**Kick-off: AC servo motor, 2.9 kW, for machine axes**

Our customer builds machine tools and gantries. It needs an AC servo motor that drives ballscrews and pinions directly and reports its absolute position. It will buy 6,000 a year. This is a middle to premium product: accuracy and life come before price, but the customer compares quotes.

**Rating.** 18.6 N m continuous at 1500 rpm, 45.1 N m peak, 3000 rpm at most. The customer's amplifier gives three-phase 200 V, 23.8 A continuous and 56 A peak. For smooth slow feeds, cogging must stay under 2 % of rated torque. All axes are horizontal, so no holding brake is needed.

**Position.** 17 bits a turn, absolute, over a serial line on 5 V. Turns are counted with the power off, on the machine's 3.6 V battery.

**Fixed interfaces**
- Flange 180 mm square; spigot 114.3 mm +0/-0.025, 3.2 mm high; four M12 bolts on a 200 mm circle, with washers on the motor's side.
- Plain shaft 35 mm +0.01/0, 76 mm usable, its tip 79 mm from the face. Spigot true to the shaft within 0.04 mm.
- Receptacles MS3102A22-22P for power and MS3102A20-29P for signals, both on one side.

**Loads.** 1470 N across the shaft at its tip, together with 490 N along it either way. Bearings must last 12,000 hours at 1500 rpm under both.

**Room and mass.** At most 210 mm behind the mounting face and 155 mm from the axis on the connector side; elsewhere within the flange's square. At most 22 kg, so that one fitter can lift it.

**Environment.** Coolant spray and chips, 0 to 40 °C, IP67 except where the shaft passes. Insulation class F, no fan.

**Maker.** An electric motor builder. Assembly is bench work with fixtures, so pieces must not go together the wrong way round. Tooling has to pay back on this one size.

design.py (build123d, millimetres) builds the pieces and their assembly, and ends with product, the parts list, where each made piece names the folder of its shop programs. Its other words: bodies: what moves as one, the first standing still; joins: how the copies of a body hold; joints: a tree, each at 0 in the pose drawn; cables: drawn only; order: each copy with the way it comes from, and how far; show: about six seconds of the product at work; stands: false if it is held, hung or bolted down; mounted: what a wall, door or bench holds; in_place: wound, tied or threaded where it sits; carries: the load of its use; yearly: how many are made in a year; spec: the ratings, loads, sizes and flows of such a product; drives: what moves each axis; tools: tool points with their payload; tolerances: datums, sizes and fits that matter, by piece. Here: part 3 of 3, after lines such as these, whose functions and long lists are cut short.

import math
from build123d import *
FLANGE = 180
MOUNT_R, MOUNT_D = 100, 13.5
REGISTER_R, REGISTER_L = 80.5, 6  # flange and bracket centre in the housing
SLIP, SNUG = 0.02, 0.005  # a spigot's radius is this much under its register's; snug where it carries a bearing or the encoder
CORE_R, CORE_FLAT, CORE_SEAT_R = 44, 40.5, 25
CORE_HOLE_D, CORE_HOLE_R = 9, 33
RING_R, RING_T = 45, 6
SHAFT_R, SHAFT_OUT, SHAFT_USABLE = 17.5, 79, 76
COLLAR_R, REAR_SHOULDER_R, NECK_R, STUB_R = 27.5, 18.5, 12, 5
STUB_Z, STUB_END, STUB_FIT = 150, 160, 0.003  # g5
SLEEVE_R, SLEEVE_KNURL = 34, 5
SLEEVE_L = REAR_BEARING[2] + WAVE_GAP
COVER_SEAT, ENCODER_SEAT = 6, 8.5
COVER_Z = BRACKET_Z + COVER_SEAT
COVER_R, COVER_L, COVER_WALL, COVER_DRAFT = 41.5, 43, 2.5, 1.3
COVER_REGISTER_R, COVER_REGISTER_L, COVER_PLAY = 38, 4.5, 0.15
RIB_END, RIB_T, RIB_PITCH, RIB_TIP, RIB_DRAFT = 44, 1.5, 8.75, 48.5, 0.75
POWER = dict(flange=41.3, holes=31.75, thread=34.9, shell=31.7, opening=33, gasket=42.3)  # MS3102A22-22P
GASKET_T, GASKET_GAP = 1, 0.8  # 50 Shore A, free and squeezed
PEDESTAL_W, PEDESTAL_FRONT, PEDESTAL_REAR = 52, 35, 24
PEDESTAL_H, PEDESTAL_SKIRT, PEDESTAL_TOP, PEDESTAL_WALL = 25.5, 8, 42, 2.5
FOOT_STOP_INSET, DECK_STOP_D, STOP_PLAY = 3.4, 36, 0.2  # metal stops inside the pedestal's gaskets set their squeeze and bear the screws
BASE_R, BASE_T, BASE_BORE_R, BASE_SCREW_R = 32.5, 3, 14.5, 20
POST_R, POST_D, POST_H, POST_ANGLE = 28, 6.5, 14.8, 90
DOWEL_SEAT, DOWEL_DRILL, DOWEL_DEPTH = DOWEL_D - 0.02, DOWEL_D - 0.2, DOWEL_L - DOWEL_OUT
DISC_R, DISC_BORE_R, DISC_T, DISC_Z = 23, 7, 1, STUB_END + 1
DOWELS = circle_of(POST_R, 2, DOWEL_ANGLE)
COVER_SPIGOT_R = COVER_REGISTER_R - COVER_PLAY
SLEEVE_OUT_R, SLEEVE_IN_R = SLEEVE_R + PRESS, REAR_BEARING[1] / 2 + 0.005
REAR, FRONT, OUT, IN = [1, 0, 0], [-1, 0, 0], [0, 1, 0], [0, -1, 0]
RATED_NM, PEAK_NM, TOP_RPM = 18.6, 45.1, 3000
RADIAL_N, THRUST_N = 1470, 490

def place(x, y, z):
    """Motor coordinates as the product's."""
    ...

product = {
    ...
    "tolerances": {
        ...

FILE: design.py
        "Rear bracket": {"general": "ISO 2768-mK", "datums": [[83, 0, 0], [REGISTER_R - SNUG, 0, -1]],
                         "features": [{"at": [REGISTER_R - SNUG, 0, -1], "size": "js6"}, {"at": [SLEEVE_R, 0, -5], "size": "H6", "position": 0.025},
                                      {"at": [BASE_R, 0, ENCODER_SEAT + 1], "size": "H7", "position": 0.04}, {"at": [0, BASE_SCREW_R, ENCODER_SEAT], "place": 0.05},
                                      {"at": [COVER_SPIGOT_R, 0, COVER_SEAT + 2], "size": "h9"}]},
        "Encoder cover": {"general": "ISO 2768-mK", "datums": [[0, -COVER_R, 0], [0, -COVER_REGISTER_R, 2]], "features": [{"at": [0, -COVER_REGISTER_R, 2], "size": "H9"}]},
        "Power pedestal": {"general": "ISO 2768-mK", "datums": [[POWER["holes"] / 2 + 5, -POWER["holes"] / 2, -GASKET_GAP], [POWER["opening"] / 2, 0, PEDESTAL_H - 1]],
                           "features": [{"at": [PEDESTAL_W / 2 - 1, 0, 0], "place": 0.05}, {"at": [DECK_STOP_D / 2 + 1.5, 0, PEDESTAL_H], "place": 0.05},
                                        {"at": [DECK_STOP_D / 2 - 0.7, 0, PEDESTAL_H + GASKET_GAP], "place": 0.05}]},
        "Encoder base": {"general": "ISO 2768-mK", "datums": [[0, BASE_SCREW_R, 0], [BASE_R - SNUG, 0, BASE_T / 2]],
                         "features": [{"at": [BASE_R - SNUG, 0, BASE_T / 2], "size": "h7"}, {"at": [2.4, POST_R, POST_H], "place": 0.05},
                                      *[{"at": [x, y, POST_H - 2], "d": DOWEL_SEAT, "size": "H7", "position": 0.05} for x, y in DOWELS]]},
        "Encoder hub": {"general": "ISO 2768-fH", "datums": [[STUB_R - 1.5, 0, 0], [STUB_R, 0, -4]],
                        "features": [{"at": [STUB_R, 0, -4], "size": "H6"}, {"at": [DISC_BORE_R + 3, 0, DISC_Z - STUB_END], "place": 0.05}]},
        "Balance ring": {"general": "ISO 2768-mK", "datums": [[CORE_HOLE_R, 0, 0], [CORE_SEAT_R, 0, RING_T / 2]], "features": [{"at": [CORE_SEAT_R, 0, RING_T / 2], "size": "JS7"}]},
        "Bearing sleeve": {"general": "ISO 2768-mK", "datums": [[SLEEVE_R - 1.5, 0, 0], [SLEEVE_OUT_R, 0, SLEEVE_L / 2]],
                           "features": [{"at": [SLEEVE_OUT_R, 0, SLEEVE_L / 2], "size": "js6"}, {"at": [SLEEVE_IN_R, 0, SLEEVE_L / 2], "size": "H5", "position": 0.01, "ra": 0.4}]},
    },
    "carries": [{"on": ["Shaft-1"], "newtons": RADIAL_N}],
    "stands": False,
    "mounted": ["Front flange-1"],
    "spec": {
        "size": [SHAFT_OUT + COVER_Z + RIB_END, FLANGE / 2 + 140, FLANGE], "grams": 18000, "volts": 200, "watts": 2900, "ip": 67, "rpm": TOP_RPM,
        "mates": [["Front flange-1", f"PCD {2 * MOUNT_R}"]],
        "loads": [{"on": "Shaft-1", "newtons": RADIAL_N, "way": [0, 0, -1], "at": place(0, 0, -SHAFT_OUT)},
                  {"on": "Shaft-1", "newtons": THRUST_N, "way": REAR, "at": place(0, 0, -SHAFT_OUT)},
                  {"joint": "shaft", "newton_metres": PEAK_NM}],
    },
}
